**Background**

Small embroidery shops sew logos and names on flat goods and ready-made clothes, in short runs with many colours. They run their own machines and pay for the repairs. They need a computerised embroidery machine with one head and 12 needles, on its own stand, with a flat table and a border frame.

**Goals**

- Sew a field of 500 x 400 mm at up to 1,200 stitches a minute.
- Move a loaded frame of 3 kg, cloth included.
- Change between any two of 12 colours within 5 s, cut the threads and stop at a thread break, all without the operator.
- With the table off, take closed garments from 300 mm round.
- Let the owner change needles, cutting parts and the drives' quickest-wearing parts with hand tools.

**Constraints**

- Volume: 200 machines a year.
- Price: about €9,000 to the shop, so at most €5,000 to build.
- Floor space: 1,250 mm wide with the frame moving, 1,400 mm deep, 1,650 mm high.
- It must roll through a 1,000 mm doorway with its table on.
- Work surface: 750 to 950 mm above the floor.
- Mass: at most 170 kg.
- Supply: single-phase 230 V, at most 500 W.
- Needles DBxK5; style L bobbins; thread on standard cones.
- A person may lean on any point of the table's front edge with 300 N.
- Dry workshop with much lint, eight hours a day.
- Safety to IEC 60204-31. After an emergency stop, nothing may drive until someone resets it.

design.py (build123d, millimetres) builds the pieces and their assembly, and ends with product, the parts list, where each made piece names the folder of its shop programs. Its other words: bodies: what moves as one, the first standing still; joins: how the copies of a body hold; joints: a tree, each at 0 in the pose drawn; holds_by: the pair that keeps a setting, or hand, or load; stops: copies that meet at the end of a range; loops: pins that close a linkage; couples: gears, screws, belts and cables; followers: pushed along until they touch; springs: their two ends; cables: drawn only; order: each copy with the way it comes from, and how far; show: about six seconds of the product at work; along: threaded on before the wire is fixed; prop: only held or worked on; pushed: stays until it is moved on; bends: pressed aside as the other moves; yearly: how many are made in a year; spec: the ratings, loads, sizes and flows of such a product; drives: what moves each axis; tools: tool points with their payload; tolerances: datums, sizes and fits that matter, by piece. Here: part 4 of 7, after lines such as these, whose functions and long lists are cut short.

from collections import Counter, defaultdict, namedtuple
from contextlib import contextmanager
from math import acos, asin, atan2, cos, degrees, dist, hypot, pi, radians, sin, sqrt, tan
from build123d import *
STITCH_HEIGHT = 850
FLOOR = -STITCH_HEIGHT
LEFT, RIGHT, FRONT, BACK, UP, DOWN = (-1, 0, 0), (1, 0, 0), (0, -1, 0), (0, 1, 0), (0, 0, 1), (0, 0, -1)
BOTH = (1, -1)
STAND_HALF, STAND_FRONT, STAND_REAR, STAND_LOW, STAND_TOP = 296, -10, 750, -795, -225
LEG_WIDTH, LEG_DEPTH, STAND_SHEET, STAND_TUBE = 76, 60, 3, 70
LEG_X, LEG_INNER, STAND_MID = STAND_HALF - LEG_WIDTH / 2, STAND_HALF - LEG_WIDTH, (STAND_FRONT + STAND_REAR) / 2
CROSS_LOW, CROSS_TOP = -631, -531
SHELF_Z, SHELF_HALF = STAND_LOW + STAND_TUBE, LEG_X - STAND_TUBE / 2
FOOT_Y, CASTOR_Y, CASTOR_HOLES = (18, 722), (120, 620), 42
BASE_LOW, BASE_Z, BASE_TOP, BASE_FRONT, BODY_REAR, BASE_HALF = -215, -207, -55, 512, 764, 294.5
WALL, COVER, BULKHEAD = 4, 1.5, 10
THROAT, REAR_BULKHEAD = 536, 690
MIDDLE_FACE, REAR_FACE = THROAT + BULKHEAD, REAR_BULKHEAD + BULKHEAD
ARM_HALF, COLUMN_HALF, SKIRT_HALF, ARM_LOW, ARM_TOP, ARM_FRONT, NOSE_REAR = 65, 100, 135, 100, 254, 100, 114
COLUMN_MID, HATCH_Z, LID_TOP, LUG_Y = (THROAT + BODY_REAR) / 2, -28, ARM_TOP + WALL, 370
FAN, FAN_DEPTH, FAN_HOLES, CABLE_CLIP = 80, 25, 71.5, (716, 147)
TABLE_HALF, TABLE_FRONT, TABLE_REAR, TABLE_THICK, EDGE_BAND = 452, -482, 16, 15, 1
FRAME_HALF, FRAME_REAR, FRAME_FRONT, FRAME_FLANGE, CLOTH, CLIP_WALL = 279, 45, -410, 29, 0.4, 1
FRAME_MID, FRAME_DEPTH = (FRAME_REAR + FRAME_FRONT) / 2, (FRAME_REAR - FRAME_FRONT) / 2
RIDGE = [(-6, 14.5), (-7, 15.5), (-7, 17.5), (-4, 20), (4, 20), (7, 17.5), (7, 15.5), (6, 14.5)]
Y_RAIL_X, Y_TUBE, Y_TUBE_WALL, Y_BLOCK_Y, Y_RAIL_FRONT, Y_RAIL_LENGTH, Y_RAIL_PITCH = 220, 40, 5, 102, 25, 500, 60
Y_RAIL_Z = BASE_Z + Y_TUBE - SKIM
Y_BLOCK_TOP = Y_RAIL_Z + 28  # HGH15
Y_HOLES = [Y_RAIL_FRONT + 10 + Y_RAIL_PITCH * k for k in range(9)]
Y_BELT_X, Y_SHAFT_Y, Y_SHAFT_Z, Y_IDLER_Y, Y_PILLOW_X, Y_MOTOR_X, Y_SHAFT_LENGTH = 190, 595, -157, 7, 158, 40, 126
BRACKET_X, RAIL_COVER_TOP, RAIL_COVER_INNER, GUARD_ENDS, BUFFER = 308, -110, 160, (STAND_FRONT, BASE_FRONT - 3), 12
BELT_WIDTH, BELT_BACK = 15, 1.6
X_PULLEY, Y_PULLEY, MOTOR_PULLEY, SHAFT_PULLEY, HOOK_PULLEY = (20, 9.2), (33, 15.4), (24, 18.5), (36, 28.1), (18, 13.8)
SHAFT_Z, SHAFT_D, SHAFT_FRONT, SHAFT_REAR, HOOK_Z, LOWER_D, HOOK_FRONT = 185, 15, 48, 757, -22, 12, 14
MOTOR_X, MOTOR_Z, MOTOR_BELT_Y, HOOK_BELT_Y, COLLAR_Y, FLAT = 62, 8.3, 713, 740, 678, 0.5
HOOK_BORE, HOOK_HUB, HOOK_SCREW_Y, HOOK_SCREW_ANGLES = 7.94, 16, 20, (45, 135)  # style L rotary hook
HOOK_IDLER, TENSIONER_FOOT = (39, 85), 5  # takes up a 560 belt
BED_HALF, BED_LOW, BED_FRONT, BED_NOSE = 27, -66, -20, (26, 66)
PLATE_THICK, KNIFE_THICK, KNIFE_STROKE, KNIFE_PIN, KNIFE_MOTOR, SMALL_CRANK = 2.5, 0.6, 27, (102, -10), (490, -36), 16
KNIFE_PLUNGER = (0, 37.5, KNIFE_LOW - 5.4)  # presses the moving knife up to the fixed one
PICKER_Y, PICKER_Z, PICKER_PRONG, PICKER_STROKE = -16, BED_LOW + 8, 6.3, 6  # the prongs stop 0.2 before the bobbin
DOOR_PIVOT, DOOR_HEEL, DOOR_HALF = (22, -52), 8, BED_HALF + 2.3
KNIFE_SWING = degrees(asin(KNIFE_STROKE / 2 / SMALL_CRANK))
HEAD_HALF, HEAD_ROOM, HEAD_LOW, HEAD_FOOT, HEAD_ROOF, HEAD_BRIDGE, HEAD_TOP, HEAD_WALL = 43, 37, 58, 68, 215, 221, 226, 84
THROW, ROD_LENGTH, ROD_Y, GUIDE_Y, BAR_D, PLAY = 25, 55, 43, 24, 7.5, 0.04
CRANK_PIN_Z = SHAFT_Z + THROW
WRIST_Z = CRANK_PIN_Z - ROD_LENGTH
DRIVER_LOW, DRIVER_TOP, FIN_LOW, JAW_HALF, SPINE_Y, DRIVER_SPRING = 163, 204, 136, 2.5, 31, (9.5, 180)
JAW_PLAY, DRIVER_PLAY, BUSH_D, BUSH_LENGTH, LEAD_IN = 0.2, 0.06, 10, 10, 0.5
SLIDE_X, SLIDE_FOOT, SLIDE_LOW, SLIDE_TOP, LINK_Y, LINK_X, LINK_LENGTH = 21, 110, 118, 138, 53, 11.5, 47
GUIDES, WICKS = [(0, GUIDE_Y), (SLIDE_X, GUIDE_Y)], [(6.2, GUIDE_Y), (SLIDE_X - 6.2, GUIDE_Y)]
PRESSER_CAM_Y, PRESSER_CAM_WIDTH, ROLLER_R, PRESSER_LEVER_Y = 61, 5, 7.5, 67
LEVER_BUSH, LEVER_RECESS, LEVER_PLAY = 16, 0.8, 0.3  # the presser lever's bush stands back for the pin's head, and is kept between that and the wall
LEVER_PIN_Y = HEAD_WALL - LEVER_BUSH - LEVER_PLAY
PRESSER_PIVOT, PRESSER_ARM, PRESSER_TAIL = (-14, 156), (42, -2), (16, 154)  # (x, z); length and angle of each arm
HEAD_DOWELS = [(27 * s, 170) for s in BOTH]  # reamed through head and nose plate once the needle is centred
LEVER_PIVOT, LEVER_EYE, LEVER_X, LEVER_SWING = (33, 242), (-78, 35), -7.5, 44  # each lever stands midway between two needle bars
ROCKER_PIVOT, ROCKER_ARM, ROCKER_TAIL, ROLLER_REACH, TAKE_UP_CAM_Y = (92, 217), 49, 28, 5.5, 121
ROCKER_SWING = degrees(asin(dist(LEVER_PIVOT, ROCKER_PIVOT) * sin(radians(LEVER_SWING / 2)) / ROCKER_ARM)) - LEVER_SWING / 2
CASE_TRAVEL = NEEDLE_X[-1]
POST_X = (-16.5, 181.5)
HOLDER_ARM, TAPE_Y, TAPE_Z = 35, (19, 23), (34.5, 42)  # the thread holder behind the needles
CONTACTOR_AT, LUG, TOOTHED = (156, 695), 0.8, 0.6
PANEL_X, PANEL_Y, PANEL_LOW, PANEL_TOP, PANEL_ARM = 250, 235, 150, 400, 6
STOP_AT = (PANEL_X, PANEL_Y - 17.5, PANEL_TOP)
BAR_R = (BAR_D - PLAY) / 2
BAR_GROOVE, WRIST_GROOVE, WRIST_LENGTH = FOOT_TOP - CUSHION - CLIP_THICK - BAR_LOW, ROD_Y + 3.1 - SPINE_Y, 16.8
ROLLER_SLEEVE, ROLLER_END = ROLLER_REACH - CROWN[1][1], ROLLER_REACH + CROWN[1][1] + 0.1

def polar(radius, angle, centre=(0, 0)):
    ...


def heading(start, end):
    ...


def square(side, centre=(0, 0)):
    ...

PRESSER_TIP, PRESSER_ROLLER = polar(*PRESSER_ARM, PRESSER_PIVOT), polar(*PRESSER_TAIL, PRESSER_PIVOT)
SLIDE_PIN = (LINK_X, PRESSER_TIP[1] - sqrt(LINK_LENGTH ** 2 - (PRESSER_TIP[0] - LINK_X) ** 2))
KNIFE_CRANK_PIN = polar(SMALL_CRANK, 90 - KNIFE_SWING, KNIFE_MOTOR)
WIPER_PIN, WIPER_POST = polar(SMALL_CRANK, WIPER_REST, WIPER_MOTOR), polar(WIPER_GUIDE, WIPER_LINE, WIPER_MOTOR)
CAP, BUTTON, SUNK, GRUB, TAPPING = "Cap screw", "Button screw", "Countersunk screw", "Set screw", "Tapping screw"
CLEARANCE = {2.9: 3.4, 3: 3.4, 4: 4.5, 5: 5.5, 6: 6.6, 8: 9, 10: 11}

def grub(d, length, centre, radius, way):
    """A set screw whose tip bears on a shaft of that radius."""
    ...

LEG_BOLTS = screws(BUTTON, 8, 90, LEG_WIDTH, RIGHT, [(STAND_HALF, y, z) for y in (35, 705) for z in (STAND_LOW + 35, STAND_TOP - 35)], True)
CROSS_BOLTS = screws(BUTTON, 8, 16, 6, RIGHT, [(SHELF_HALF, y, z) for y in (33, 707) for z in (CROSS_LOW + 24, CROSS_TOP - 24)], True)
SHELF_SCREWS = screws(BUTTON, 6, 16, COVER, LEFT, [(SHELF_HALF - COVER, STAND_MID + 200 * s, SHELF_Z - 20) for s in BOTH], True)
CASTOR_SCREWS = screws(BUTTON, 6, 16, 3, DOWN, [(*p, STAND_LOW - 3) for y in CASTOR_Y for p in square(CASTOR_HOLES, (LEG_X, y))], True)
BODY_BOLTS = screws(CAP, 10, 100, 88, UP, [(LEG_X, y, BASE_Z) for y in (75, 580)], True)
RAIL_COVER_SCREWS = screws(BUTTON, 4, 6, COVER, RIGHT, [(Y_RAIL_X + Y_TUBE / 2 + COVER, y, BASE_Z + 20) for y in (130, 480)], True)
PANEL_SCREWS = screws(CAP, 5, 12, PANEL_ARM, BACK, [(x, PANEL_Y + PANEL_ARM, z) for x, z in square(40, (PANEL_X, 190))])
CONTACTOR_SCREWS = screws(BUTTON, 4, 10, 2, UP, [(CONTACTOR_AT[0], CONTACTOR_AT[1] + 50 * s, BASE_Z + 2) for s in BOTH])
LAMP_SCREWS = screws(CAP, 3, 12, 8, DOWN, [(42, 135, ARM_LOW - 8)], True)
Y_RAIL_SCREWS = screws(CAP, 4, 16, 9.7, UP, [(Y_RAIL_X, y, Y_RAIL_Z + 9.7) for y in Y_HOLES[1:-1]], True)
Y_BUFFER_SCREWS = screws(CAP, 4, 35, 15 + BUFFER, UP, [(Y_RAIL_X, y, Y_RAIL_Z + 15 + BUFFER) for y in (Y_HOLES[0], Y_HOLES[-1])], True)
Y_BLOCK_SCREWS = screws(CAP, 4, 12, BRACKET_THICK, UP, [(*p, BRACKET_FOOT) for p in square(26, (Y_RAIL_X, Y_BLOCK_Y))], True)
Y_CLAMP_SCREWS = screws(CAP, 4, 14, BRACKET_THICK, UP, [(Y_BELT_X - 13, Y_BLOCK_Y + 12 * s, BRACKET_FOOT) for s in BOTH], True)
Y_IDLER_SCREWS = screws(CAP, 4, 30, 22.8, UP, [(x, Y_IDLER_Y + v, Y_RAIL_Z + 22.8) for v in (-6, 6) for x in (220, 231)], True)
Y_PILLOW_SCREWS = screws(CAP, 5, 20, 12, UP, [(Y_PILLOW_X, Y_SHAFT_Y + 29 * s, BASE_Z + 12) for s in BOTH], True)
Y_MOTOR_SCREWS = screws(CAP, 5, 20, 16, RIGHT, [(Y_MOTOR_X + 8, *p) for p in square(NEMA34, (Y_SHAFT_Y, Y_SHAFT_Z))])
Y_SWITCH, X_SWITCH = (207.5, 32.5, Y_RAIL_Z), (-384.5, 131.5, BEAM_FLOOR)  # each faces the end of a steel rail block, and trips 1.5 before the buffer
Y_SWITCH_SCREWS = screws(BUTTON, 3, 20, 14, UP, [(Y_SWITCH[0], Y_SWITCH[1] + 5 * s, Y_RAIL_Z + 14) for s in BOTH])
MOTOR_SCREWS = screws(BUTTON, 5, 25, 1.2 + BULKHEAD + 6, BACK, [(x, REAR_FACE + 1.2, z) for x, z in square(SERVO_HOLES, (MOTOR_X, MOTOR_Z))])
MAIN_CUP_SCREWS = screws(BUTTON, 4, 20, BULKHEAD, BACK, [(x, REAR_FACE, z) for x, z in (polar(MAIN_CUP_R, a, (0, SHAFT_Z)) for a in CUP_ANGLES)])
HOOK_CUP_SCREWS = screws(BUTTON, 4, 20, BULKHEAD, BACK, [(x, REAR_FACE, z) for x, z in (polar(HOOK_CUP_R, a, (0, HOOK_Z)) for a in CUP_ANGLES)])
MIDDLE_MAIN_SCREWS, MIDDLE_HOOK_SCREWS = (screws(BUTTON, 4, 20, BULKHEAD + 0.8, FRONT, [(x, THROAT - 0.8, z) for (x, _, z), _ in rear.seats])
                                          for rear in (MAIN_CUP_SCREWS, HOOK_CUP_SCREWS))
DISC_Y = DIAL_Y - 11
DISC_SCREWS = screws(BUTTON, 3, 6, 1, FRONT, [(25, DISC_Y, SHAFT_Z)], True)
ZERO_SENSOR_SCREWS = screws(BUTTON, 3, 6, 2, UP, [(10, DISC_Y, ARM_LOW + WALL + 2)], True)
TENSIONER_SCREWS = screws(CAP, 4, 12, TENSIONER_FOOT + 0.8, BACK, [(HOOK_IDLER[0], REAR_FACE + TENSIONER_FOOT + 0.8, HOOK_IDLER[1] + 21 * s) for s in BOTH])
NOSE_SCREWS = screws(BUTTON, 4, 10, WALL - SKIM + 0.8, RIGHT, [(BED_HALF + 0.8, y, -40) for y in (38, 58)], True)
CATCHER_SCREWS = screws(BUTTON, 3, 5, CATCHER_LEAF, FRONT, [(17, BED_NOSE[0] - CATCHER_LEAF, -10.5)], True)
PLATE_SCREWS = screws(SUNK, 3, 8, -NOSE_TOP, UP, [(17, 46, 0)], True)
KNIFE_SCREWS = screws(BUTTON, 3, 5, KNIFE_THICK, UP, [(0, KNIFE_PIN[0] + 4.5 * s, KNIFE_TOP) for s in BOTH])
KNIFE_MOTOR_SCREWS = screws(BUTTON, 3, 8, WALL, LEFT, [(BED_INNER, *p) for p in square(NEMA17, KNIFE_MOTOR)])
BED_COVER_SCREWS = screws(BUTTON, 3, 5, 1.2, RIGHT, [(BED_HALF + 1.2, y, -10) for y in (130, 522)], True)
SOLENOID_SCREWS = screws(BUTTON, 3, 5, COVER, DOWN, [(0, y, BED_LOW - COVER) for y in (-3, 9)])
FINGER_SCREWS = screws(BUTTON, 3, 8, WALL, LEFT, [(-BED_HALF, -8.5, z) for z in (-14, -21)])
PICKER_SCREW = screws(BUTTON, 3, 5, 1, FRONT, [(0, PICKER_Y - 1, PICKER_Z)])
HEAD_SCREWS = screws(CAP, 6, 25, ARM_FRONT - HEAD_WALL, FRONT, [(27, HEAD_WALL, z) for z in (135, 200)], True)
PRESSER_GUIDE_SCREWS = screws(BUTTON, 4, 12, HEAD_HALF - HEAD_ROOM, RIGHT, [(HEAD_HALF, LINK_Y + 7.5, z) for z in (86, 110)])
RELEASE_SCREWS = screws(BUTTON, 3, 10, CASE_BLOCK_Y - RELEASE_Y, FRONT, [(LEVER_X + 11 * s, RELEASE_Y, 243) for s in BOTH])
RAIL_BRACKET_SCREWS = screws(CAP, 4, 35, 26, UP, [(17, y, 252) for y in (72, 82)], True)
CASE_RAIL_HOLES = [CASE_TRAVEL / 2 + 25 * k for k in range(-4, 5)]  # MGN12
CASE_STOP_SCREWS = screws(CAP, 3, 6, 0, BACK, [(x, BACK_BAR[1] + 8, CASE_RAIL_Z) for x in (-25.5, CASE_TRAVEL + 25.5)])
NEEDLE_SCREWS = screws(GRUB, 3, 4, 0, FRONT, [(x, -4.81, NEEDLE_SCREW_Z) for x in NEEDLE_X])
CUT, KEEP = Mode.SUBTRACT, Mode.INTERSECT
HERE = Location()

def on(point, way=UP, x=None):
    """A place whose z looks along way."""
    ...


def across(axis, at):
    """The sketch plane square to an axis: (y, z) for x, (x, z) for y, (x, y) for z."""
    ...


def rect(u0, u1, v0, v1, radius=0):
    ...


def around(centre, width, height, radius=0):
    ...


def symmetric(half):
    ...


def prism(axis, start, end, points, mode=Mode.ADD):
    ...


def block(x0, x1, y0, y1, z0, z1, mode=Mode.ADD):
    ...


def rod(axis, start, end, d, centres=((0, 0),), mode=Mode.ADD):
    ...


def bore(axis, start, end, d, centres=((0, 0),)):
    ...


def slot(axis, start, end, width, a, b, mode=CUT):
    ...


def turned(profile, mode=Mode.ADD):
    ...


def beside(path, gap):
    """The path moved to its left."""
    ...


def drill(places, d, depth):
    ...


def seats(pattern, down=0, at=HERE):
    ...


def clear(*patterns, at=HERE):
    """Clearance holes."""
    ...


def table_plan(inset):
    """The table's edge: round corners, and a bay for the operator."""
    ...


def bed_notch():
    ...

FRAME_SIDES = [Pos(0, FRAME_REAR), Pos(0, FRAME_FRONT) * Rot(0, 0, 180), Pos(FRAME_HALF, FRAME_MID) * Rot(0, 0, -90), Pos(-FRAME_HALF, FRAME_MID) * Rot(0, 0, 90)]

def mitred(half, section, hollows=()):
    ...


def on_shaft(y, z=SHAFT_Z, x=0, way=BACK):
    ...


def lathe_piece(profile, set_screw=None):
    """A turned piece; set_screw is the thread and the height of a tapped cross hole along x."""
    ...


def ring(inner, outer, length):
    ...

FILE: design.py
def pulley(size, hole, hub=0):
    """A flanged HTD pulley about the middle of its belt, with a hub for a set screw."""
    teeth, radius = size
    with BuildPart() as p:
        rod("z", -8, 8, 2 * radius)
        bore("z", -8, 8, 3.6 * radius / teeth, [polar(radius - 0.2, 360 * (k + 0.5) / teeth) for k in range(teeth)])
        for s in BOTH:
            rod("z", 8 * s, 9 * s, 2 * radius + 5)
        if hub:
            rod("z", 9, 17, hub)
            bore("x", 0, hub, 4, [(0, 13)])
        bore("z", -9, 17, hole)
    return p.part


def belt(first, second, span):  # without its teeth, and with one thickness for both pitches
    """The back of a toothed belt round two pulleys, the second one span along x."""
    with BuildPart() as p:
        angle = 90 - degrees(asin((first[1] - second[1]) / span))
        for more, mode in ((BELT_BACK, Mode.ADD), (0, CUT)):
            a, b, far = first[1] + more, second[1] + more, (span, 0)
            with BuildSketch():
                with BuildLine():
                    ThreePointArc(polar(a, angle), (-a, 0), polar(a, -angle))
                    Line(polar(a, -angle), polar(b, -angle, far))
                    ThreePointArc(polar(b, -angle, far), (span + b, 0), polar(b, angle, far))
                    Line(polar(b, angle, far), polar(a, angle))
                make_face()
            extrude(amount=BELT_WIDTH / 2, both=True, mode=mode)
    return p.part


def make_hook_belt():  # round the main shaft's pulley, the hook's and the idler; without its teeth
    wheels = [((0, SHAFT_Z), SHAFT_PULLEY[1]), ((0, HOOK_Z), HOOK_PULLEY[1]), (HOOK_IDLER, HOOK_PULLEY[1])]
    runs = [heading(a, b) - degrees(acos((ra - rb) / dist(a, b))) for (a, ra), (b, rb) in zip(wheels, [*wheels[1:], wheels[0]])]
    with BuildPart() as p:
        for more, mode in ((BELT_BACK, Mode.ADD), (0, CUT)):
            with BuildSketch(across("y", HOOK_BELT_Y)):
                with BuildLine():
                    for k, (centre, radius) in enumerate(wheels):
                        start, wrap = runs[k - 1], (runs[k] - runs[k - 1]) % 360
                        Line(polar(wheels[k - 1][1] + more, start, wheels[k - 1][0]), polar(radius + more, start, centre))
                        ThreePointArc(*[polar(radius + more, start + wrap * f, centre) for f in (0, 0.5, 1)])
                make_face()
            extrude(amount=BELT_WIDTH / 2, both=True, mode=mode)
    return p.part


def motor(size, length, pilot, holes, hole, axle, flange=0):
    """A square motor behind its face at z = 0, with tapped holes, or with plain ones in an open flange."""
    with BuildPart() as p:
        half, corner, recess = size / 2, size / 10, size - holes + 10.5
        prism("z", -length, 0, around((0, 0), size, size, 4) if flange else symmetric([(half - corner, -half), (half, corner - half), (half, half - corner), (half - corner, half)]))
        rod("z", 0, 2, pilot)
        bore("z", -length, 2, axle + 0.2)
        bore("z", 8 - length, -8, 0.6 * size + 0.6)
        bore("z", -(flange or 1.8 * hole), 0, hole, square(holes))
        if flange:
            for centre in square(size):
                prism("z", -length, -flange, around(centre, recess, recess, 4), CUT)
    return p.part


def rotor(size, length, axle, front, rear=0):
    with BuildPart() as p:
        rod("z", -length - rear, front, axle)
        rod("z", 8.2 - length, -8.2, 0.6 * size)
    return p.part


def make_x_motor_rotor():
    with BuildPart() as p:
        add(rotor(56, 76, 8, 33))
        block(-4, 4, 4 - FLAT, 4, 8, 33, CUT)
    return p.part


def rail_section(width, height, gap=0):
    half = width / 2 + gap
    return symmetric([(half, 0), (half, height - 5), (half - 1.2, height - 3.5), (half, height - 2), (half, height + gap)])


def profile_rail(width, height, ends, holes, hole, head=0, seat=0):
    with BuildPart() as p:
        prism("x", *ends, rail_section(width, height))
        bore("z", 0, height, hole, [(x, 0) for x in holes])
        if head:
            bore("z", seat, height, head, [(x, 0) for x in holes])
    return p.part


def make_case_rail():
    with BuildPart() as p:
        add(profile_rail(12, 8, (-32, CASE_TRAVEL + 32), CASE_RAIL_HOLES, 3.5, 6, 3.5))
        bore("z", 0, 8, 3, [(q[0], 0) for q, _ in CASE_STOP_SCREWS.seats])
    return p.part


def rail_block(rail, length, width, low, top, holes, thread):
    with BuildPart() as p:
        block(-length / 2, length / 2, -width / 2, width / 2, low, top)
        prism("x", -length / 2, length / 2, rail_section(*rail, PLAY), CUT)
        bore("z", top - thread - 1, top, thread, square(holes))
    return p.part


def drive_box(width, height):
    """A cased unit with fins and two feet."""
    with BuildPart() as p:
        block(-width / 2, width / 2, -69, 69, 0, 2)
        block(-width / 2, width / 2, -58, 58, 2, height)
        for k in range(1, int(height // 10)):
            block(-width / 2, 4 - width / 2, -58, 58, 10 * k, 10 * k + 5, CUT)
        bore("z", 0, 2, CLEARANCE[4], [(0, 64 * s) for s in BOTH])
    return p.part


def make_contactor():
    with BuildPart() as p:
        block(-17.5, 17.5, -55, 55, 0, 2)
        prism("x", -18, 18, symmetric([(42.5, 2), (42.5, 50), (22.5, 50), (22.5, 68)]))
        clear(CONTACTOR_SCREWS, at=Pos(*CONTACTOR_AT, BASE_Z))
    return p.part


def make_fan():  # its impeller is drawn as one with the frame
    with BuildPart() as p:
        prism("z", -FAN_DEPTH, 0, around((0, 0), FAN, FAN, 4))
        bore("z", -FAN_DEPTH, 0, FAN - 3)
        rod("z", -FAN_DEPTH, -2, 32)
        for angle in range(0, 180, 60):
            slot("z", -FAN_DEPTH, -4, 1.5, polar(39, angle), polar(-39, angle), Mode.ADD)
        bore("z", -FAN_DEPTH, 0, CLEARANCE[4], square(FAN_HOLES))
    return p.part


def make_cable_clip():
    with BuildPart() as p:
        prism("z", 0, 1, rect(-5, 5, -9, 5, 2))
        rod("x", -5, 5, 6, [(-9, 3)])
        bore("x", -5, 5, 3.2, [(-9, 3)])
        bore("z", 0, 1, CLEARANCE[4])
    return p.part


def make_holding_spring():  # idle threads are parked between its coils, which are drawn as a sleeve
    with BuildPart() as p:
        left, right = POST_X
        rod("x", left + 5, right - 5, 4, [(0, 2.1)])
        bore("x", left + 5, right - 5, 3, [(0, 2.1)])
        for x, s in zip(POST_X, BOTH):
            rod("z", 0, 0.5, 5, [(x, 0)])
            slot("z", 0, 0.5, 0.5, (x, 0), (x + 5.5 * s, 0), Mode.ADD)
        bore("z", 0, 0.5, 3.2, [(x, 0) for x in POST_X])
    return p.part


def make_holder_tape():
    with BuildPart() as p:
        block(-15, CASE_TRAVEL + 15, *TAPE_Y, *TAPE_Z)
    return p.part


def make_levelling_foot():
    return lathe_piece([(0, 0), (35, 0), (35, 8, 3), (14, 26), (10, 32), (6, 32), (6, 160), (0, 160)])


def make_castor_fork():
    with BuildPart() as p:
        prism("z", -3, 0, around((0, 0), 58, 58, 6))
        rod("z", -9, -3, 40)
        prism("x", -14, 14, [(-14, -9), (14, -9), (24, -38, 5), (8, -38, 5)])
        block(-11.5, 11.5, -20, 40, -45, -10.5, CUT)
        rod("x", -14, 14, 6, [(16, -32)])
        bore("z", -3, 0, CLEARANCE[6], square(CASTOR_HOLES))
    return p.part


def make_castor_wheel():
    with BuildPart() as p:
        rod("x", -11, 11, 42, [(16, -32)])
        fillet(p.edges().filter_by(GeomType.CIRCLE), 3)
        bore("x", -11, 11, 6, [(16, -32)])
    return p.part


def make_spare_hoop():
    with BuildPart() as p:
        prism("z", 0, 14, around((0, 0), 330, 390, 135))
        block(-178, -160, 20, 50, 0, 14)
        prism("z", 0, 14, around((0, 0), 300, 360, 120), CUT)
    return p.part


def make_edge_band():
    with BuildPart() as p:
        prism("z", -TABLE_THICK, 0, table_plan(0))
        prism("z", -TABLE_THICK, 0, table_plan(EDGE_BAND), CUT)
        bed_notch()
    return p.part


def make_cloth():
    """Flat on the table, up and over the frame's ridge, and rolled up outside it."""
    under = [(-6, 0.1), *RIDGE, (6, 11), (FRAME_FLANGE, 11)]
    over = beside(under, CLOTH)[-2::-1]
    hem = [*under, (FRAME_FLANGE, 1.5), (FRAME_FLANGE + 4, 1.5, 2), (FRAME_FLANGE + 4, 17, 9), (11, 17, 3), (10, 11 + CLOTH), *over]
    rear = [*under, (FRAME_FLANGE - 1, 17, 3), (11, 17, 3), (10, 11 + CLOTH), *over]
    edges = [place * mitred(half, section) for place, half, section in zip(FRAME_SIDES, (FRAME_HALF, FRAME_HALF, FRAME_DEPTH, FRAME_DEPTH), (rear, hem, hem, hem))]
    with BuildPart() as p:
        block(6.2 - FRAME_HALF, FRAME_HALF - 6.2, FRAME_FRONT + 6.2, FRAME_REAR - 6.2, 0.1, 0.1 + CLOTH)
        add(edges)
    return p.part


def panel_insert(width, height, radius, depth, hollow=False):
    """A part that snaps into a cut-out of a cover, up to its rim."""
    with BuildPart() as p:
        prism("z", -depth, 0, around((0, 0), width - 0.4, height - 0.4, radius))
        prism("z", 0, 2, around((0, 0), width + 8, height + 8, radius + 2))
        prism("x", -6, 6, symmetric([(height / 2 - 0.2, -8), (height / 2 + 0.6, -COVER)]))
        prism("z", 2 - depth if hollow else -14, 2, around((0, 0), width - 4, height - 4, 4) if hollow else around((-8, 0), 24, 18, 2), CUT)
    return p.part


def ferrule(wall):
    return lathe_piece([(2, -wall - 3), (2.7, -wall - 3), (3.3, -wall), (2.95, -wall), (2.95, 0), (4.5, 0), (4.5, 7), (3.2, 11), (2, 11)])


def grommet(wall, hole=10.4):
    return lathe_piece([(hole / 2, -wall - 1.5), (8, -wall - 1.5), (8.9, -wall), (8, -wall), (8, 0), (10, 0), (9, 2.5), (hole / 2, 2.5)])


def make_shaft_coupling():
    with BuildPart() as p:
        add(ring(LOWER_D, 28, 32))
        bore("x", 0, 14, 5, [(0, 7), (0, 25)])
    return p.part


def make_home_switch():
    with BuildPart() as p:
        block(-9, 9, -4.5, 4.5, 0, 14)
        bore("z", 0, 14, CLEARANCE[3], [(5 * s, 0) for s in BOTH])
    return p.part


def make_zero_sensor():
    with BuildPart() as p:
        block(-14, 14, -6, 6, 0, 2)
        block(-4, 4, -6, 6, 2, 24.5)
        block(-4, 4, -1, 2, 18, 26, CUT)
        bore("z", 0, 2, CLEARANCE[3], [(10 * s, 0) for s in BOTH])
    return p.part


def make_position_sensor():
    with BuildPart() as p:
        prism("z", 0, 10, around((0, 0), 26, 38, 8))
        bore("z", 0, 10, 6.4)
        bore("z", 0, 10, CLEARANCE[3], [(0, 15 * s) for s in BOTH])
    return p.part


def make_alarm_lamp():
    with BuildPart() as p:
        prism("z", 0, 2.5, around((0, 0), 15, 26, 1.5))
    return p.part


def make_work_lamp():
    with BuildPart() as p:
        block(-48, 48, 127, 143, ARM_LOW - 8, ARM_LOW)
        clear(LAMP_SCREWS)
    return p.part


def make_touch_panel():
    with BuildPart() as p:
        front = PANEL_Y - 35
        prism("y", front, PANEL_Y, rect(PANEL_X - 85, PANEL_X + 85, PANEL_LOW, PANEL_TOP, 14))
        prism("y", front, front + 1, rect(PANEL_X - 70, PANEL_X + 70, PANEL_LOW + 45, PANEL_TOP - 15), CUT)
        rod("y", front - 2, front, 20, [(PANEL_X + 40 * s, PANEL_LOW + 22) for s in (-1, 0, 1)])
        drill(seats(PANEL_SCREWS, PANEL_ARM), 5, 9)
        drill([Pos(STOP_AT)], 16, 27)
    return p.part


def make_panel_screen():
    with BuildPart() as p:
        block(PANEL_X - 68, PANEL_X + 68, PANEL_Y - 35, PANEL_Y - 34, PANEL_LOW + 47, PANEL_TOP - 17)
    return p.part


def make_rotary_hook():
    """It turns anticlockwise, seen from the bobbin. Its point passes 0.2 behind the needle when the main shaft has turned 200 degrees."""
    with BuildPart() as p:
        hub, hole = HOOK_HUB / 2, HOOK_BORE / 2
        turned([(16, 0.6), (18, 0.6), (18, 14), (hub, 14), (hub, 25), (hole, 25), (hole, 13.5), (0, 13.5), (0, 11.5), (16, 11.5), (16, 7.1), (17, 7.1), (17, 5.4), (16, 5.4)])
        prism("z", 0, 4.5, [polar(15, -28), polar(18.2, -50), polar(24, -80), polar(19, -110), polar(14, -110)], CUT)
        drill([on((*polar(hub, -a), HOOK_SCREW_Y), (*polar(1, -a), 0), UP) for a in HOOK_SCREW_ANGLES], 4, 5)
    return p.part


def needle_gap():
    block(-3, 3, -17, -10.5, -1.5, 1.5, CUT)


def make_hook_basket():
    with BuildPart() as p:
        turned([(0, -6), (2, -6), (2, 5.5), (11.6, 5.5), (11.6, -5), (14.5, -5), (14.5, 5.5), (16.9, 5.5), (16.9, 7), (0, 7)])
        block(-1.8, 1.8, -15, -11, -5, -2.5, CUT)
        needle_gap()
    return p.part


def make_bobbin_case():
    with BuildPart() as p:
        turned([(2, -6), (11.5, -6), (11.5, 5.5), (10.6, 5.5), (10.6, -3.7), (2.9, -3.7), (2.9, 5.5), (2, 5.5)])
        prism("z", -6, -3.7, rect(-6, 6, -8, -3.5, 1), CUT)  # the window that the picker enters
        needle_gap()
    return p.part


def make_picker_solenoid():
    with BuildPart() as p:
        block(-8, 8, -8, 21, BED_LOW, BED_LOW + 16)
        bore("y", -8, -6, 5.1, [(0, PICKER_Z)])
        block(-3.05, 3.05, -6, 10 + PICKER_STROKE, PICKER_Z - 2.55, PICKER_Z + 3.05, CUT)
        drill(seats(SOLENOID_SCREWS, COVER), 3, 4.6)
    return p.part


def make_picker_plunger():
    with BuildPart() as p:
        rod("y", PICKER_Y, -6, 5, [(0, PICKER_Z)])
        block(-3, 3, -6, 10, PICKER_Z - 2.5, PICKER_Z + 3)
        drill(seats(PICKER_SCREW, 1), 3, 6)
    return p.part


def make_needle():
    return lathe_piece([(0, 0), (0.38, 3), (0.38, 20), (0.81, 23), (0.81, 38), (0, 38)])


def make_knife_plunger():  # the sprung ball is drawn as one with its body
    with BuildPart() as p:
        rod("z", 0, 5, 4)
        with Locations((0, 0, 3.9)):  # half pressed in
            Sphere(1.5)
    return p.part


def thread_cone(low, high, height):
    return lathe_piece([(4.2, 0), (27, 0), (27, 4), (low - 3, 12), (low, 14), (high, height - 14, 4), (9, height - 7), (8, height), (4.2, height)])


# ---------------------------------------------------------------- the copies: their places, bodies, joins and order of assembly

STITCH_POINT = Pos(0, 0, STITCH_HEIGHT)
PLACES, BODIES, JOINS, SCREW_KINDS, BENCH = defaultdict(list), defaultdict(list, body=[]), [], {}, [[]]


def enter(name, place, body):
    PLACES[name].append(STITCH_POINT * place)
    BODIES[body].append(f"{name}-{len(PLACES[name])}")
    return BODIES[body][-1]


def step(names, way, far):
    """way: where the copies come from, a list of moves outward, or the word for how they are put in place."""
    how = {"in_place": way} if isinstance(way, str) else {"path": way} if isinstance(way, list) else {"from": way, "travel": far}
    BENCH[-1].append({"put": names, **(how if BENCH[-1] else {})})


def put(name, places=HERE, way=UP, far=60, body="body", **joins):
    """One step of assembly; joins name what the copies are welded, pressed or glued to (a list: one for each copy)."""
    names = [enter(name, place, body) for place in (places if isinstance(places, list) else [places])]
    step(names, way, far)
    for kind, others in joins.items():
        for k, copy in enumerate(names):
            JOINS.extend([copy, other, kind] for other in ([others[k]] if isinstance(others, list) else others if isinstance(others, tuple) else [others]))
    return names if isinstance(places, list) else names[0]


def put_unit(fixed, moving, place, way, far, body, other):
    names = [enter(fixed, place, body), enter(moving, place, other)]
    step(names, way, far)
    return names


def put_bearing(size, place, way, seat, journal, body, other):
    outer, inner = put_unit(f"Bearing {size} outer ring", f"Bearing {size} inner ring", place, way, 30, body, other)
    JOINS.extend([[outer, seat, "press"], [inner, journal, "press"]])  # on h6 shafting the inner ring is a push fit


def moves(way, far, then):
    return [tuple(far * v for v in way), then] if then else way


def nut_seats(places, grip):
    return [place * Pos(0, 0, -grip) * Rot(180, 0, 0) for place in places]


def thread_size(pattern):
    return f"{'' if pattern.kind == TAPPING else 'M'}{pattern.d}x{pattern.length}"


def fasten(pattern, body="body", only=lambda point: True, nuts=False, then=None):
    """Puts a pattern's screws in; then is a second move, for those that come round a corner."""
    shaken = pattern.kind == GRUB or body != "body" and pattern is not NEEDLE_SCREWS
    name = f"{pattern.kind} {thread_size(pattern)}" + ", locking patch" * shaken  # nylon, to DIN 267-28
    SCREW_KINDS[name] = pattern
    names = []
    for way in dict.fromkeys(w for q, w in pattern.seats if only(q)):
        places = [on(q, w) for q, w in pattern.seats if w == way and only(q)]
        names += put(name, places, moves(way, pattern.length + 1, then), pattern.length + 1, body)
        if nuts:
            far = pattern.length - pattern.grip + 1
            put(f"Nut M{pattern.d}", nut_seats(places, pattern.grip), moves(tuple(-v for v in way), far, then), far, body)
    return names


@contextmanager
def aside(name, way=UP, far=100):
    """What is built on the bench and goes in as one."""
    BENCH.append([])
    yield
    steps = BENCH.pop()
    BENCH[-1].append({"group": name, "steps": steps})
    step(["@" + name], way, far)


def sideways(x, centre, toward):
    """A place in a plane square to x, with its own x toward another point of that plane."""
    return on((x, *centre), RIGHT, (0, *polar(1, heading(centre, toward))))


def bush_place(mouth, way):
    """A guide bush goes in chamfer first, until it is flush with the mouth that looks along way."""
    return on(mouth, tuple(-v for v in way)) * Pos(0, 0, BUSH_LENGTH) * Rot(180, 0, 0)


def half_turn(y):
    return Pos(0, 2 * y) * Rot(0, 0, 180)


def crush_sleeves(name, pattern, down, only):
    """They slide in from a rail's nearer end, and keep the bolts from crushing it."""
    for (point, _), place in zip(pattern.seats, seats(pattern, down)):
        if only(point):
            put(name, place, FRONT if point[1] < STAND_MID else BACK, 200)


# Stand: two welded sides, bolted cross rails
ACROSS_STAND, ROUND_STAND = Pos(-2 * LEG_X, 0), half_turn(STAND_MID)
for side, word in zip(BOTH, ("right", "left")):
    def this_side(point):
        return point[0] * side > 0
    with aside(f"{word} stand side", (side, 0, 0)):
        rails = put("Lower rail", HERE if side > 0 else ROUND_STAND),
        for pattern, way in ((CASTOR_SCREWS, DOWN), (SHELF_SCREWS, (-side, 0, 0))):  # drawn without the bead that setting raises
            put("Rivet nut", [place for place in seats(pattern, pattern.grip + 14) if this_side(tuple(place.position))], way, 30, crimp=rails)
        crush_sleeves("Short crush sleeve", LEG_BOLTS, LEG_WIDTH - 6, lambda point: this_side(point) and point[2] < CROSS_LOW)
        front_leg = put("Stand leg", HERE if side > 0 else ACROSS_STAND, FRONT, 80, weld=rails)
        with aside(f"{word} upper rail", UP, 90):
            rails += put("Upper rail", HERE if side > 0 else ACROSS_STAND, weld=front_leg),
            crush_sleeves("Long crush sleeve", BODY_BOLTS, BODY_BOLTS.grip - 2, this_side)
            crush_sleeves("Long crush sleeve", LEG_BOLTS, LEG_WIDTH - 5, lambda point: this_side(point) and point[2] > CROSS_TOP)
        put("Stand leg", ROUND_STAND * (ACROSS_STAND if side > 0 else HERE), BACK, 80, weld=rails)
        fasten(LEG_BOLTS, only=this_side, nuts=True)
        for y, turn in zip(CASTOR_Y, (0, 180)):
            put_unit("Castor fork", "Castor wheel", Pos(side * LEG_X, y, STAND_LOW) * Rot(0, 0, turn), DOWN, 20, "body", "body")  # they swivel and roll
        fasten(CASTOR_SCREWS, only=this_side)
        for y in FOOT_Y:
            with aside(f"{word} foot {y}", DOWN, 120):
                put("Levelling foot", Pos(side * LEG_X, y, FLOOR))
                put("Nut M12", on((side * LEG_X, y, STAND_LOW), DOWN), UP, 130)
            put("Nut M12", Pos(side * LEG_X, y, SHELF_Z), [(0, 0, 40), (0, STAND_MID - y, 0), (side * 100, 0, 0)])
    if side > 0:
        put("Cross rail", [HERE, ROUND_STAND], LEFT)
        put("Shelf", HERE, LEFT)
for end in BOTH:
    fasten(CROSS_BOLTS, only=lambda point: (STAND_MID - point[1]) * end > 0, nuts=True, then=(0, 200 * end, 0))
fasten(SHELF_SCREWS)
put("Rubber pad", [Pos(x, y, STAND_TOP) for (x, y, _), _ in BODY_BOLTS.seats])

# Body: MIG welded in a jig; then the seats of rails, head and bed nose are milled, their holes drilled, and it is painted
with aside("welded body"):
    plate = put("Base plate")
    put("Y motor plate", weld=plate)
    tubes = put("Right side tube", weld=plate), put("Left side tube", weld=plate)
    put("Belt guard", [HERE, half_turn(sum(GUARD_ENDS) / 2)], weld=list(tubes))
    put("Front tie", way=DOWN, weld=tubes)
    put("Base girder", way=DOWN, weld=(plate, *tubes))
    column = put("Column front", far=250, weld=plate), put("Column rear", way=BACK, far=100, weld=plate)
    put("Bed channel", way=FRONT, weld=column[0])
    skirts = put("Column skirt", way=RIGHT, weld=column), put("Column skirt", half_turn(COLUMN_MID), LEFT, weld=column)
    floor = put("Arm floor", way=FRONT, weld=column[0])
    nose = put("Nose plate", way=FRONT, weld=floor)
    walls = [put("Right arm side", way=RIGHT, weld=(*column, floor, nose, skirts[0])), put("Left arm side", way=LEFT, weld=(*column, floor, nose, skirts[1]))]
    put("Lid lug", [HERE, half_turn(LUG_Y)], weld=walls)
    put("Throat gusset", [Pos(COLUMN_HALF - 2 * WALL, 0), Pos(WALL - COLUMN_HALF, 0)], FRONT, weld=(column[0],))
fasten(BODY_BOLTS, nuts=True)

# Y drive
put_unit("Y motor stator", "Y motor rotor", on((Y_MOTOR_X, Y_SHAFT_Y, Y_SHAFT_Z), RIGHT), [[-34, 0, 0], [0, 0, 45], [-380, 0, 0]], 0, "body", "y shaft")
put("Square nut", nut_seats(seats(Y_MOTOR_SCREWS), Y_MOTOR_SCREWS.grip), [(-85, 0, 0), (0, 0, 35), (-300, 0, 0)])
fasten(Y_MOTOR_SCREWS)
for side, word in zip(BOTH, ("right", "left")):
    out, inward, number = (side, 0, 0), (-side, 0, 0), 1 + (side < 0)
    turn = Rot(0, 0, 90 - 90 * side)
    def on_y_shaft(x):
        return side * x, Y_SHAFT_Y, Y_SHAFT_Z
    put("Shaft coupling", on(on_y_shaft(56.5), out, UP), out, 20, "y shaft")
    with aside(f"{word} pillow block"):
        seat = put("Pillow block", Pos(on_y_shaft(Y_PILLOW_X)) * turn)
        put_bearing("6001", on(on_y_shaft(Y_PILLOW_X), out), out, seat, f"Y shaft-{number}", "body", "y shaft")
    put("Y shaft", on(on_y_shaft(Y_BELT_X + 9), inward, UP), out, 240, "y shaft")
    for x, flat in ((63.5, 0), (81.5, FLAT)):
        fasten(grub(5, 8, on_y_shaft(x), LOWER_D / 2 - flat, UP), "y shaft")
    put("Y pulley", on(on_y_shaft(Y_BELT_X), inward, UP), out, 130, "y shaft")
    fasten(grub(4, 6, on_y_shaft(Y_BELT_X - 13), LOWER_D / 2 - FLAT, UP), "y shaft")
    with aside(f"{word} idler"):
        put("Idler block", Pos(side * (Y_BELT_X + 10), Y_IDLER_Y, Y_SHAFT_Z) * turn)
        put("Y idler", on((side * Y_BELT_X, Y_IDLER_Y, Y_SHAFT_Z), inward), inward, 30, f"{word} y idler")
        put("Idler axle", on((side * (Y_BELT_X + 10), Y_IDLER_Y, Y_SHAFT_Z), inward), inward, 40)
    rail_place = on((side * Y_RAIL_X, 0, Y_RAIL_Z), UP, BACK)
    step([enter("Y rail", rail_place, "body"), enter("Y rail block", rail_place * Pos(Y_BLOCK_Y, 0), "beam")], UP, 60)
put("Washer M4", seats(Y_IDLER_SCREWS, 0.8))
for pattern in (Y_PILLOW_SCREWS, Y_IDLER_SCREWS):
    fasten(pattern)
fasten(Y_RAIL_SCREWS, only=lambda point: point[1] > Y_HOLES[1])
fasten(Y_RAIL_SCREWS, only=lambda point: point[1] == Y_HOLES[1])
BENCH[-1][-1]["aside"] = {f"Y rail block-{k}": (0, Y_RAIL_PITCH, 0) for k in (1, 2)}
put("Y belt", [on((side * Y_BELT_X, Y_SHAFT_Y, Y_SHAFT_Z), RIGHT, FRONT) for side in BOTH], "wound")  # all belts are laid round their pulleys
put("Home switch", on(Y_SWITCH, UP, BACK))
fasten(Y_SWITCH_SCREWS)
put("Buffer", seats(Y_BUFFER_SCREWS, BUFFER))
fasten(Y_BUFFER_SCREWS)

# Bed: trimmer, hook shaft and hook
with aside("middle hook bearing", UP, 330):
    cup = on_shaft(MIDDLE_FACE, HOOK_Z) * Rot(0, 0, 180)
    put_bearing("6001", cup, FRONT, put("Hook bearing cup", cup), "Hook shaft-1", "body", "hook")
put("Washer M4", seats(MIDDLE_HOOK_SCREWS, 0.8), FRONT)
fasten(MIDDLE_HOOK_SCREWS)  # drawn tight once the shaft is in
put_unit("Stepper stator", "Stepper rotor", on((BED_HALF, *KNIFE_MOTOR), LEFT), RIGHT, 40, "body", "knife crank")
fasten(KNIFE_MOTOR_SCREWS)
with aside("knife linkage", [[-14, 0, 0], [0, 0, 60]]):
    put("Knife carrier", body="knife")
    put("Knife rod", sideways(10.15, KNIFE_PIN, KNIFE_CRANK_PIN), RIGHT, body="knife rod")
    put("Pivot screw", on((10, *KNIFE_PIN), RIGHT), RIGHT, 10, "knife")
    put("Pivot screw", on((12.3, *KNIFE_CRANK_PIN), LEFT), LEFT, 15, "knife crank")
    put("Small crank", sideways(12.3, KNIFE_MOTOR, KNIFE_CRANK_PIN), RIGHT, 15, "knife crank")
fasten(grub(3, 4, (16.3, *KNIFE_MOTOR), 2.5, (0, *polar(1, 180 - KNIFE_SWING))), "knife crank")
with aside("bed nose"):
    put_bearing("6001", on_shaft(BED_NOSE[0], HOOK_Z), FRONT, put("Bed nose"), "Hook shaft-1", "body", "hook")
    put("Thread catcher", way=FRONT)
    fasten(CATCHER_SCREWS)
for place, (_, way) in zip(seats(NOSE_SCREWS, 0.8), NOSE_SCREWS.seats):
    put("Washer M4", place, way)
fasten(NOSE_SCREWS)
with aside("hook bearing", UP, 330):
    cup = on_shaft(REAR_BULKHEAD, HOOK_Z, way=FRONT)
    put_bearing("6001", cup, BACK, put("Hook bearing cup", cup), "Hook shaft-1", "body", "hook")
fasten(HOOK_CUP_SCREWS)
put("Short hook sleeve", on_shaft(COLLAR_Y, HOOK_Z), moves(FRONT, 10, (0, 0, 330)), body="hook")
put("Shaft collar", on((0, COLLAR_Y, HOOK_Z), FRONT, UP), UP, 330, "hook")
put("Hook shaft", on_shaft(HOOK_FRONT, HOOK_Z), BACK, 780, "hook")
fasten(grub(6, 6, (0, COLLAR_Y - 6, HOOK_Z), LOWER_D / 2, UP), "hook")
put("Long hook sleeve", on_shaft(REAR_BULKHEAD, HOOK_Z), BACK, 80, "hook")
AT_HOOK = on_shaft(0, HOOK_Z)
put_unit("Hook basket", "Rotary hook", AT_HOOK, FRONT, 60, "body", "hook")
for angle in HOOK_SCREW_ANGLES:  # they bear on the round nose, where the hook is turned to time it
    fasten(grub(4, 4, (0, HOOK_SCREW_Y, HOOK_Z), HOOK_BORE / 2, (cos(radians(angle)), 0, sin(radians(angle)))), "hook")
put("Hook finger", way=FRONT)
fasten(FINGER_SCREWS)
with aside("bobbin", FRONT, 50):
    put("Bobbin case", AT_HOOK, clamp="Hook basket-1")  # its sprung latch catches on the basket's post
    put("Bobbin", on_shaft(-3.5, HOOK_Z), BACK)  # it turns freely in its case
put("Knife plunger", Pos(KNIFE_PLUNGER))
put("Moving knife", body="knife")
fasten(KNIFE_SCREWS, "knife")
put("Fixed knife")
put("Needle plate")
fasten(PLATE_SCREWS)
DOOR_HINGES = [(on((side * BED_HALF, *DOOR_PIVOT), (side, 0, 0)), (side, 0, 0)) for side in BOTH]
for hinge in DOOR_HINGES:
    put("Wave washer", *hinge)
with aside("hook door", DOWN, 80):
    with aside("picker"):
        put_unit("Picker solenoid", "Picker plunger", HERE, UP, 0, "hook door", "picker")
        put("Picker", way=FRONT, body="picker")
        fasten(PICKER_SCREW, "picker")
    put("Hook door", way=DOWN, far=80, body="hook door")
    fasten(SOLENOID_SCREWS, "hook door")
for hinge in DOOR_HINGES:
    put("Pivot screw", *hinge)
put("Bed cover")
fasten(BED_COVER_SCREWS)

# Main motor, main shaft and their belts
with aside("main motor", [[0, -41, 0], [0, 0, 300]]):
    put_unit("Main motor stator", "Main motor rotor", on_shaft(REAR_BULKHEAD, MOTOR_Z, MOTOR_X), UP, 0, "body", "motor rotor")
    put("Motor pulley", on_shaft(MOTOR_BELT_Y, MOTOR_Z, MOTOR_X, FRONT), BACK, 40, "motor rotor")
    fasten(grub(4, 6, (MOTOR_X, MOTOR_BELT_Y - 13, MOTOR_Z), 7, RIGHT), "motor rotor")  # the shaft's key is not drawn
put("Square nut", nut_seats(seats(MOTOR_SCREWS), MOTOR_SCREWS.grip), moves(FRONT, 105, (0, 0, 300)))
put("Large washer", seats(MOTOR_SCREWS, 1.2), BACK, 80)
fasten(MOTOR_SCREWS)
put("Zero sensor", Pos(0, DISC_Y, ARM_LOW + WALL), UP, 170)
fasten(ZERO_SENSOR_SCREWS)
with aside("main shaft", UP, 150):
    put("Main shaft", on_shaft(SHAFT_FRONT), body="main shaft")
    put("Degree dial", on_shaft(DISC_Y + 1), FRONT, 260, "main shaft")
    fasten(grub(5, 8, (0, DISC_Y + 27, SHAFT_Z), SHAFT_D / 2, RIGHT), "main shaft")
    put("Zero disc", on_shaft(DISC_Y), FRONT, 230, "main shaft")
    fasten(DISC_SCREWS, "main shaft")
    put("Take up cam", on_shaft(TAKE_UP_CAM_Y), FRONT, 120, "main shaft")
    fasten(grub(5, 8, (0, TAKE_UP_CAM_Y + 20, SHAFT_Z), SHAFT_D / 2 - FLAT, RIGHT), "main shaft")
    put("Long shaft sleeve", on_shaft(ARM_FRONT), FRONT, 90, "main shaft")
    with aside("middle bearing", BACK, 230):
        cup = on_shaft(MIDDLE_FACE) * Rot(0, 0, 180)
        put_bearing("6004", cup, FRONT, put("Main bearing cup", cup), "Adapter bush-1", "body", "main shaft")
        put("Adapter bush", on((0, MIDDLE_FACE + 24, SHAFT_Z), FRONT, UP), BACK, 30, "main shaft")
    with aside("rear bearing", BACK, 110):
        cup = on_shaft(REAR_BULKHEAD, way=FRONT)
        put_bearing("6004", cup, BACK, put("Main bearing cup", cup), "Adapter bush-2", "body", "main shaft")
        put("Adapter bush", on_shaft(REAR_BULKHEAD - 24), FRONT, 30, "main shaft")
    fasten(grub(4, 5, (0, REAR_BULKHEAD - 19.5, SHAFT_Z), SHAFT_D / 2, RIGHT), "main shaft")
fasten(MAIN_CUP_SCREWS)
PAST_THE_SHAFT = (80, 0, 140)
put("Washer M4", seats(MIDDLE_MAIN_SCREWS, 0.8), moves(FRONT, 10, PAST_THE_SHAFT))
fasten(MIDDLE_MAIN_SCREWS, then=PAST_THE_SHAFT)  # drawn tight once the head is dowelled, with the belts slack
fasten(grub(4, 5, (0, MIDDLE_FACE + 19.5, SHAFT_Z), SHAFT_D / 2, UP), "main shaft")
for name, body, y, z, d in (("Shaft pulley", "main shaft", MOTOR_BELT_Y, SHAFT_Z, SHAFT_D), ("Shaft pulley", "main shaft", HOOK_BELT_Y, SHAFT_Z, SHAFT_D),
                            ("Hook pulley", "hook", HOOK_BELT_Y, HOOK_Z, LOWER_D)):
    put(name, on_shaft(y, z), BACK, 70, body)
    fasten(grub(4, 6, (0, y + 13, z), d / 2 - FLAT, RIGHT), body)
put("Motor belt", on((0, MOTOR_BELT_Y, SHAFT_Z), BACK, (MOTOR_X, 0, MOTOR_Z - SHAFT_Z)), "wound")
with aside("belt tensioner", BACK, 80):
    put("Belt tensioner")
    put("Hook idler", on_shaft(HOOK_BELT_Y, *HOOK_IDLER[::-1]), BACK, 30, "hook idler")
    put("Idler axle", on_shaft(HOOK_BELT_Y - 10, *HOOK_IDLER[::-1]), BACK, 40)
put("Washer M4", seats(TENSIONER_SCREWS, 0.8), BACK, 70)
fasten(TENSIONER_SCREWS)
put("Hook belt", way="wound")

# Head
with aside("head housing", FRONT):
    housing = put("Head housing")
    put_bearing("NA4902", on_shaft(HEAD_WALL + 3), BACK, housing, "Main shaft-1", "body", "main shaft")
    put("Oil wick", [Pos(*q, HEAD_ROOF) for q in WICKS], press=housing)
    put("Wiper post", on((-HEAD_HALF, *WIPER_POST), LEFT), LEFT)
    put("Presser guide", way=FRONT, far=70)
    fasten(PRESSER_GUIDE_SCREWS)
fasten(HEAD_SCREWS)
put("Dowel 6x20", [on_shaft(ARM_FRONT - 10, z, x) for x, z in HEAD_DOWELS], FRONT, 110, press="Nose plate-1")
put("Short shaft sleeve", on_shaft(HEAD_WALL + 3, way=FRONT), FRONT, 100, "main shaft")
with aside("presser lever", FRONT, 90):
    lever = put("Presser lever", body="presser lever")
    put("Lever bush", on_shaft(PRESSER_LEVER_Y + LEVER_RECESS, *PRESSER_PIVOT[::-1]), BACK, body="presser lever", press=lever)
    pin = put("Dowel 6x16", on_shaft(PRESSER_CAM_Y - 0.5, *PRESSER_ROLLER[::-1]), FRONT, body="presser lever", press=lever)
    put("Presser roller", on_shaft(PRESSER_CAM_Y, *PRESSER_ROLLER[::-1]), FRONT, body="presser lever", press=pin)  # both rings as one piece; the outer one turns
    tip_pin = on_shaft(LINK_Y + ROD_Y - SPINE_Y, *PRESSER_TIP[::-1], FRONT)
    pin = put("Wrist pin", tip_pin, FRONT, body="presser lever", press=lever)
    with aside("presser link", FRONT, 20):
        link = put("Presser link", on((PRESSER_TIP[0], LINK_Y, PRESSER_TIP[1]), BACK, (LINK_X - PRESSER_TIP[0], 0, SLIDE_PIN[1] - PRESSER_TIP[1])), body="presser link")
        put("Rod bush", on_shaft(LINK_Y - 3, *PRESSER_TIP[::-1]), FRONT, body="presser link", press=link)
        axle = put("Dowel 6x20", on_shaft(LINK_Y - 10, *SLIDE_PIN[::-1]), FRONT, body="presser link", press=link)
        for way in (FRONT, BACK):
            put("Presser roller", on_shaft(LINK_Y + 3.5 * way[1], *SLIDE_PIN[::-1], way), way, body="presser link", press=axle)
    put("E-clip", tip_pin * Pos(0, 0, WRIST_GROOVE), LEFT, 20, "presser lever", snap=pin)
put("Lever pin", on_shaft(LEVER_PIN_Y, *PRESSER_PIVOT[::-1], FRONT), FRONT, 110, press=housing)
with aside("presser slide", FRONT):
    slide = put("Presser slide", body="presser slide")
    put("Presser buffer", body="presser slide", glue=slide)
    for z, way in ((SLIDE_FOOT, DOWN), (SLIDE_TOP, UP)):
        put("Guide bush", bush_place((SLIDE_X, GUIDE_Y, z), way), way, 30, "presser slide", press=slide)
put("Presser cam", on_shaft(PRESSER_CAM_Y), FRONT, 90, "main shaft")
fasten(grub(5, 6, (0, PRESSER_CAM_Y + 13, SHAFT_Z), SHAFT_D / 2 - FLAT, RIGHT), "main shaft")
with aside("crank", [[0, -13, 0], [0, 0, -6], [0, -60, 0]]):
    put("Crank", on_shaft(SHAFT_FRONT), body="main shaft")
    put("Dowel 8x20", on_shaft(SHAFT_FRONT - 8, CRANK_PIN_Z), FRONT, 30, "main shaft", press="Crank-1")
fasten(grub(5, 8, (0, SHAFT_FRONT + 6, SHAFT_Z), SHAFT_D / 2 - FLAT, RIGHT), "main shaft")
with aside("connecting rod", [[0, -6.5, 0], [0, 0, 100]]):
    link = put("Connecting rod", on_shaft(ROD_Y, CRANK_PIN_Z), body="rod")
    put_bearing("688", on_shaft(ROD_Y - 2.5, CRANK_PIN_Z), FRONT, link, "Dowel 8x20-1", "rod", "main shaft")
    put("Rod bush", on_shaft(ROD_Y - 3, WRIST_Z), FRONT, body="rod", press=link)
with aside("needle driver", FRONT, 60):
    carrier = put("Driver carrier", body="driver carrier")
    for z, way in ((WRIST_Z - 8, DOWN), (DRIVER_TOP + BUSH_LENGTH, UP)):
        put("Guide bush", bush_place((0, GUIDE_Y, z), way), way, 30, "driver carrier", press=carrier)
    pin = put("Wrist pin", on_shaft(SPINE_Y, WRIST_Z), BACK, body="driver carrier", press=carrier)
    put("Driver spring", on_shaft(GUIDE_Y, DRIVER_SPRING[1], DRIVER_SPRING[0]), FRONT, body="driver carrier")
    put("Needle driver", way=FRONT, body="driver")
put("E-clip", on_shaft(SPINE_Y + WRIST_GROOVE, WRIST_Z), [(-29, 0, 0), (0, -80, 0)], body="driver carrier", snap=pin)
put("Presser spring", Pos(SLIDE_X, GUIDE_Y, SLIDE_TOP), FRONT)
for x, y in GUIDES:
    put("Guide shaft", Pos(x, y, HEAD_LOW), UP, 200)
    fasten(grub(5, 8, (x, y, HEAD_LOW + 5), BAR_R, FRONT))
AT_ROCKER = Pos(LEVER_X, *ROCKER_PIVOT) * Rot(ROCKER_SWING, 0, 0)
with aside("rocker", [[0, -10, 0], [0, 0, 70]]):
    put("Take up rocker", AT_ROCKER, body="rocker")
    put("Rocker bush", on((LEVER_X - 4, *ROCKER_PIVOT), RIGHT), RIGHT, body="rocker", press="Take up rocker-1")
    tail, along_tail = AT_ROCKER * on((0, ROCKER_TAIL, 0), BACK), (0, *polar(1, ROCKER_SWING))
    put("Roller sleeve", tail, along_tail, body="rocker")
    for name in ("Needle cage", "Take up roller"):  # they turn on their pin
        put(name, tail * Pos(0, 0, ROLLER_SLEEVE), along_tail, body="rocker")
    put("Roller pin", tail, along_tail, body="rocker", press="Take up rocker-1")
put("Dowel 6x50", on((10, *ROCKER_PIVOT), LEFT), LEFT, 90, press=housing)
put("Rail bracket")
fasten(RAIL_BRACKET_SCREWS)
put("Release cam", way=FRONT)
fasten(RELEASE_SCREWS)

# Beam and X drive
put("Right beam bracket", body="beam")
put("Left beam bracket", body="beam")
fasten(Y_BLOCK_SCREWS, "beam")
for side in BOTH:
    put("Belt clamp", on((side * Y_BELT_X, Y_BLOCK_Y, Y_BLOCK_TOP), DOWN, (0, side, 0)), (-side, 0, 0), 40, "beam")
fasten(Y_CLAMP_SCREWS, "beam")
put("Right rail cover", way=FRONT, far=560)
put("Left rail cover", way=FRONT, far=560)
fasten(RAIL_COVER_SCREWS)
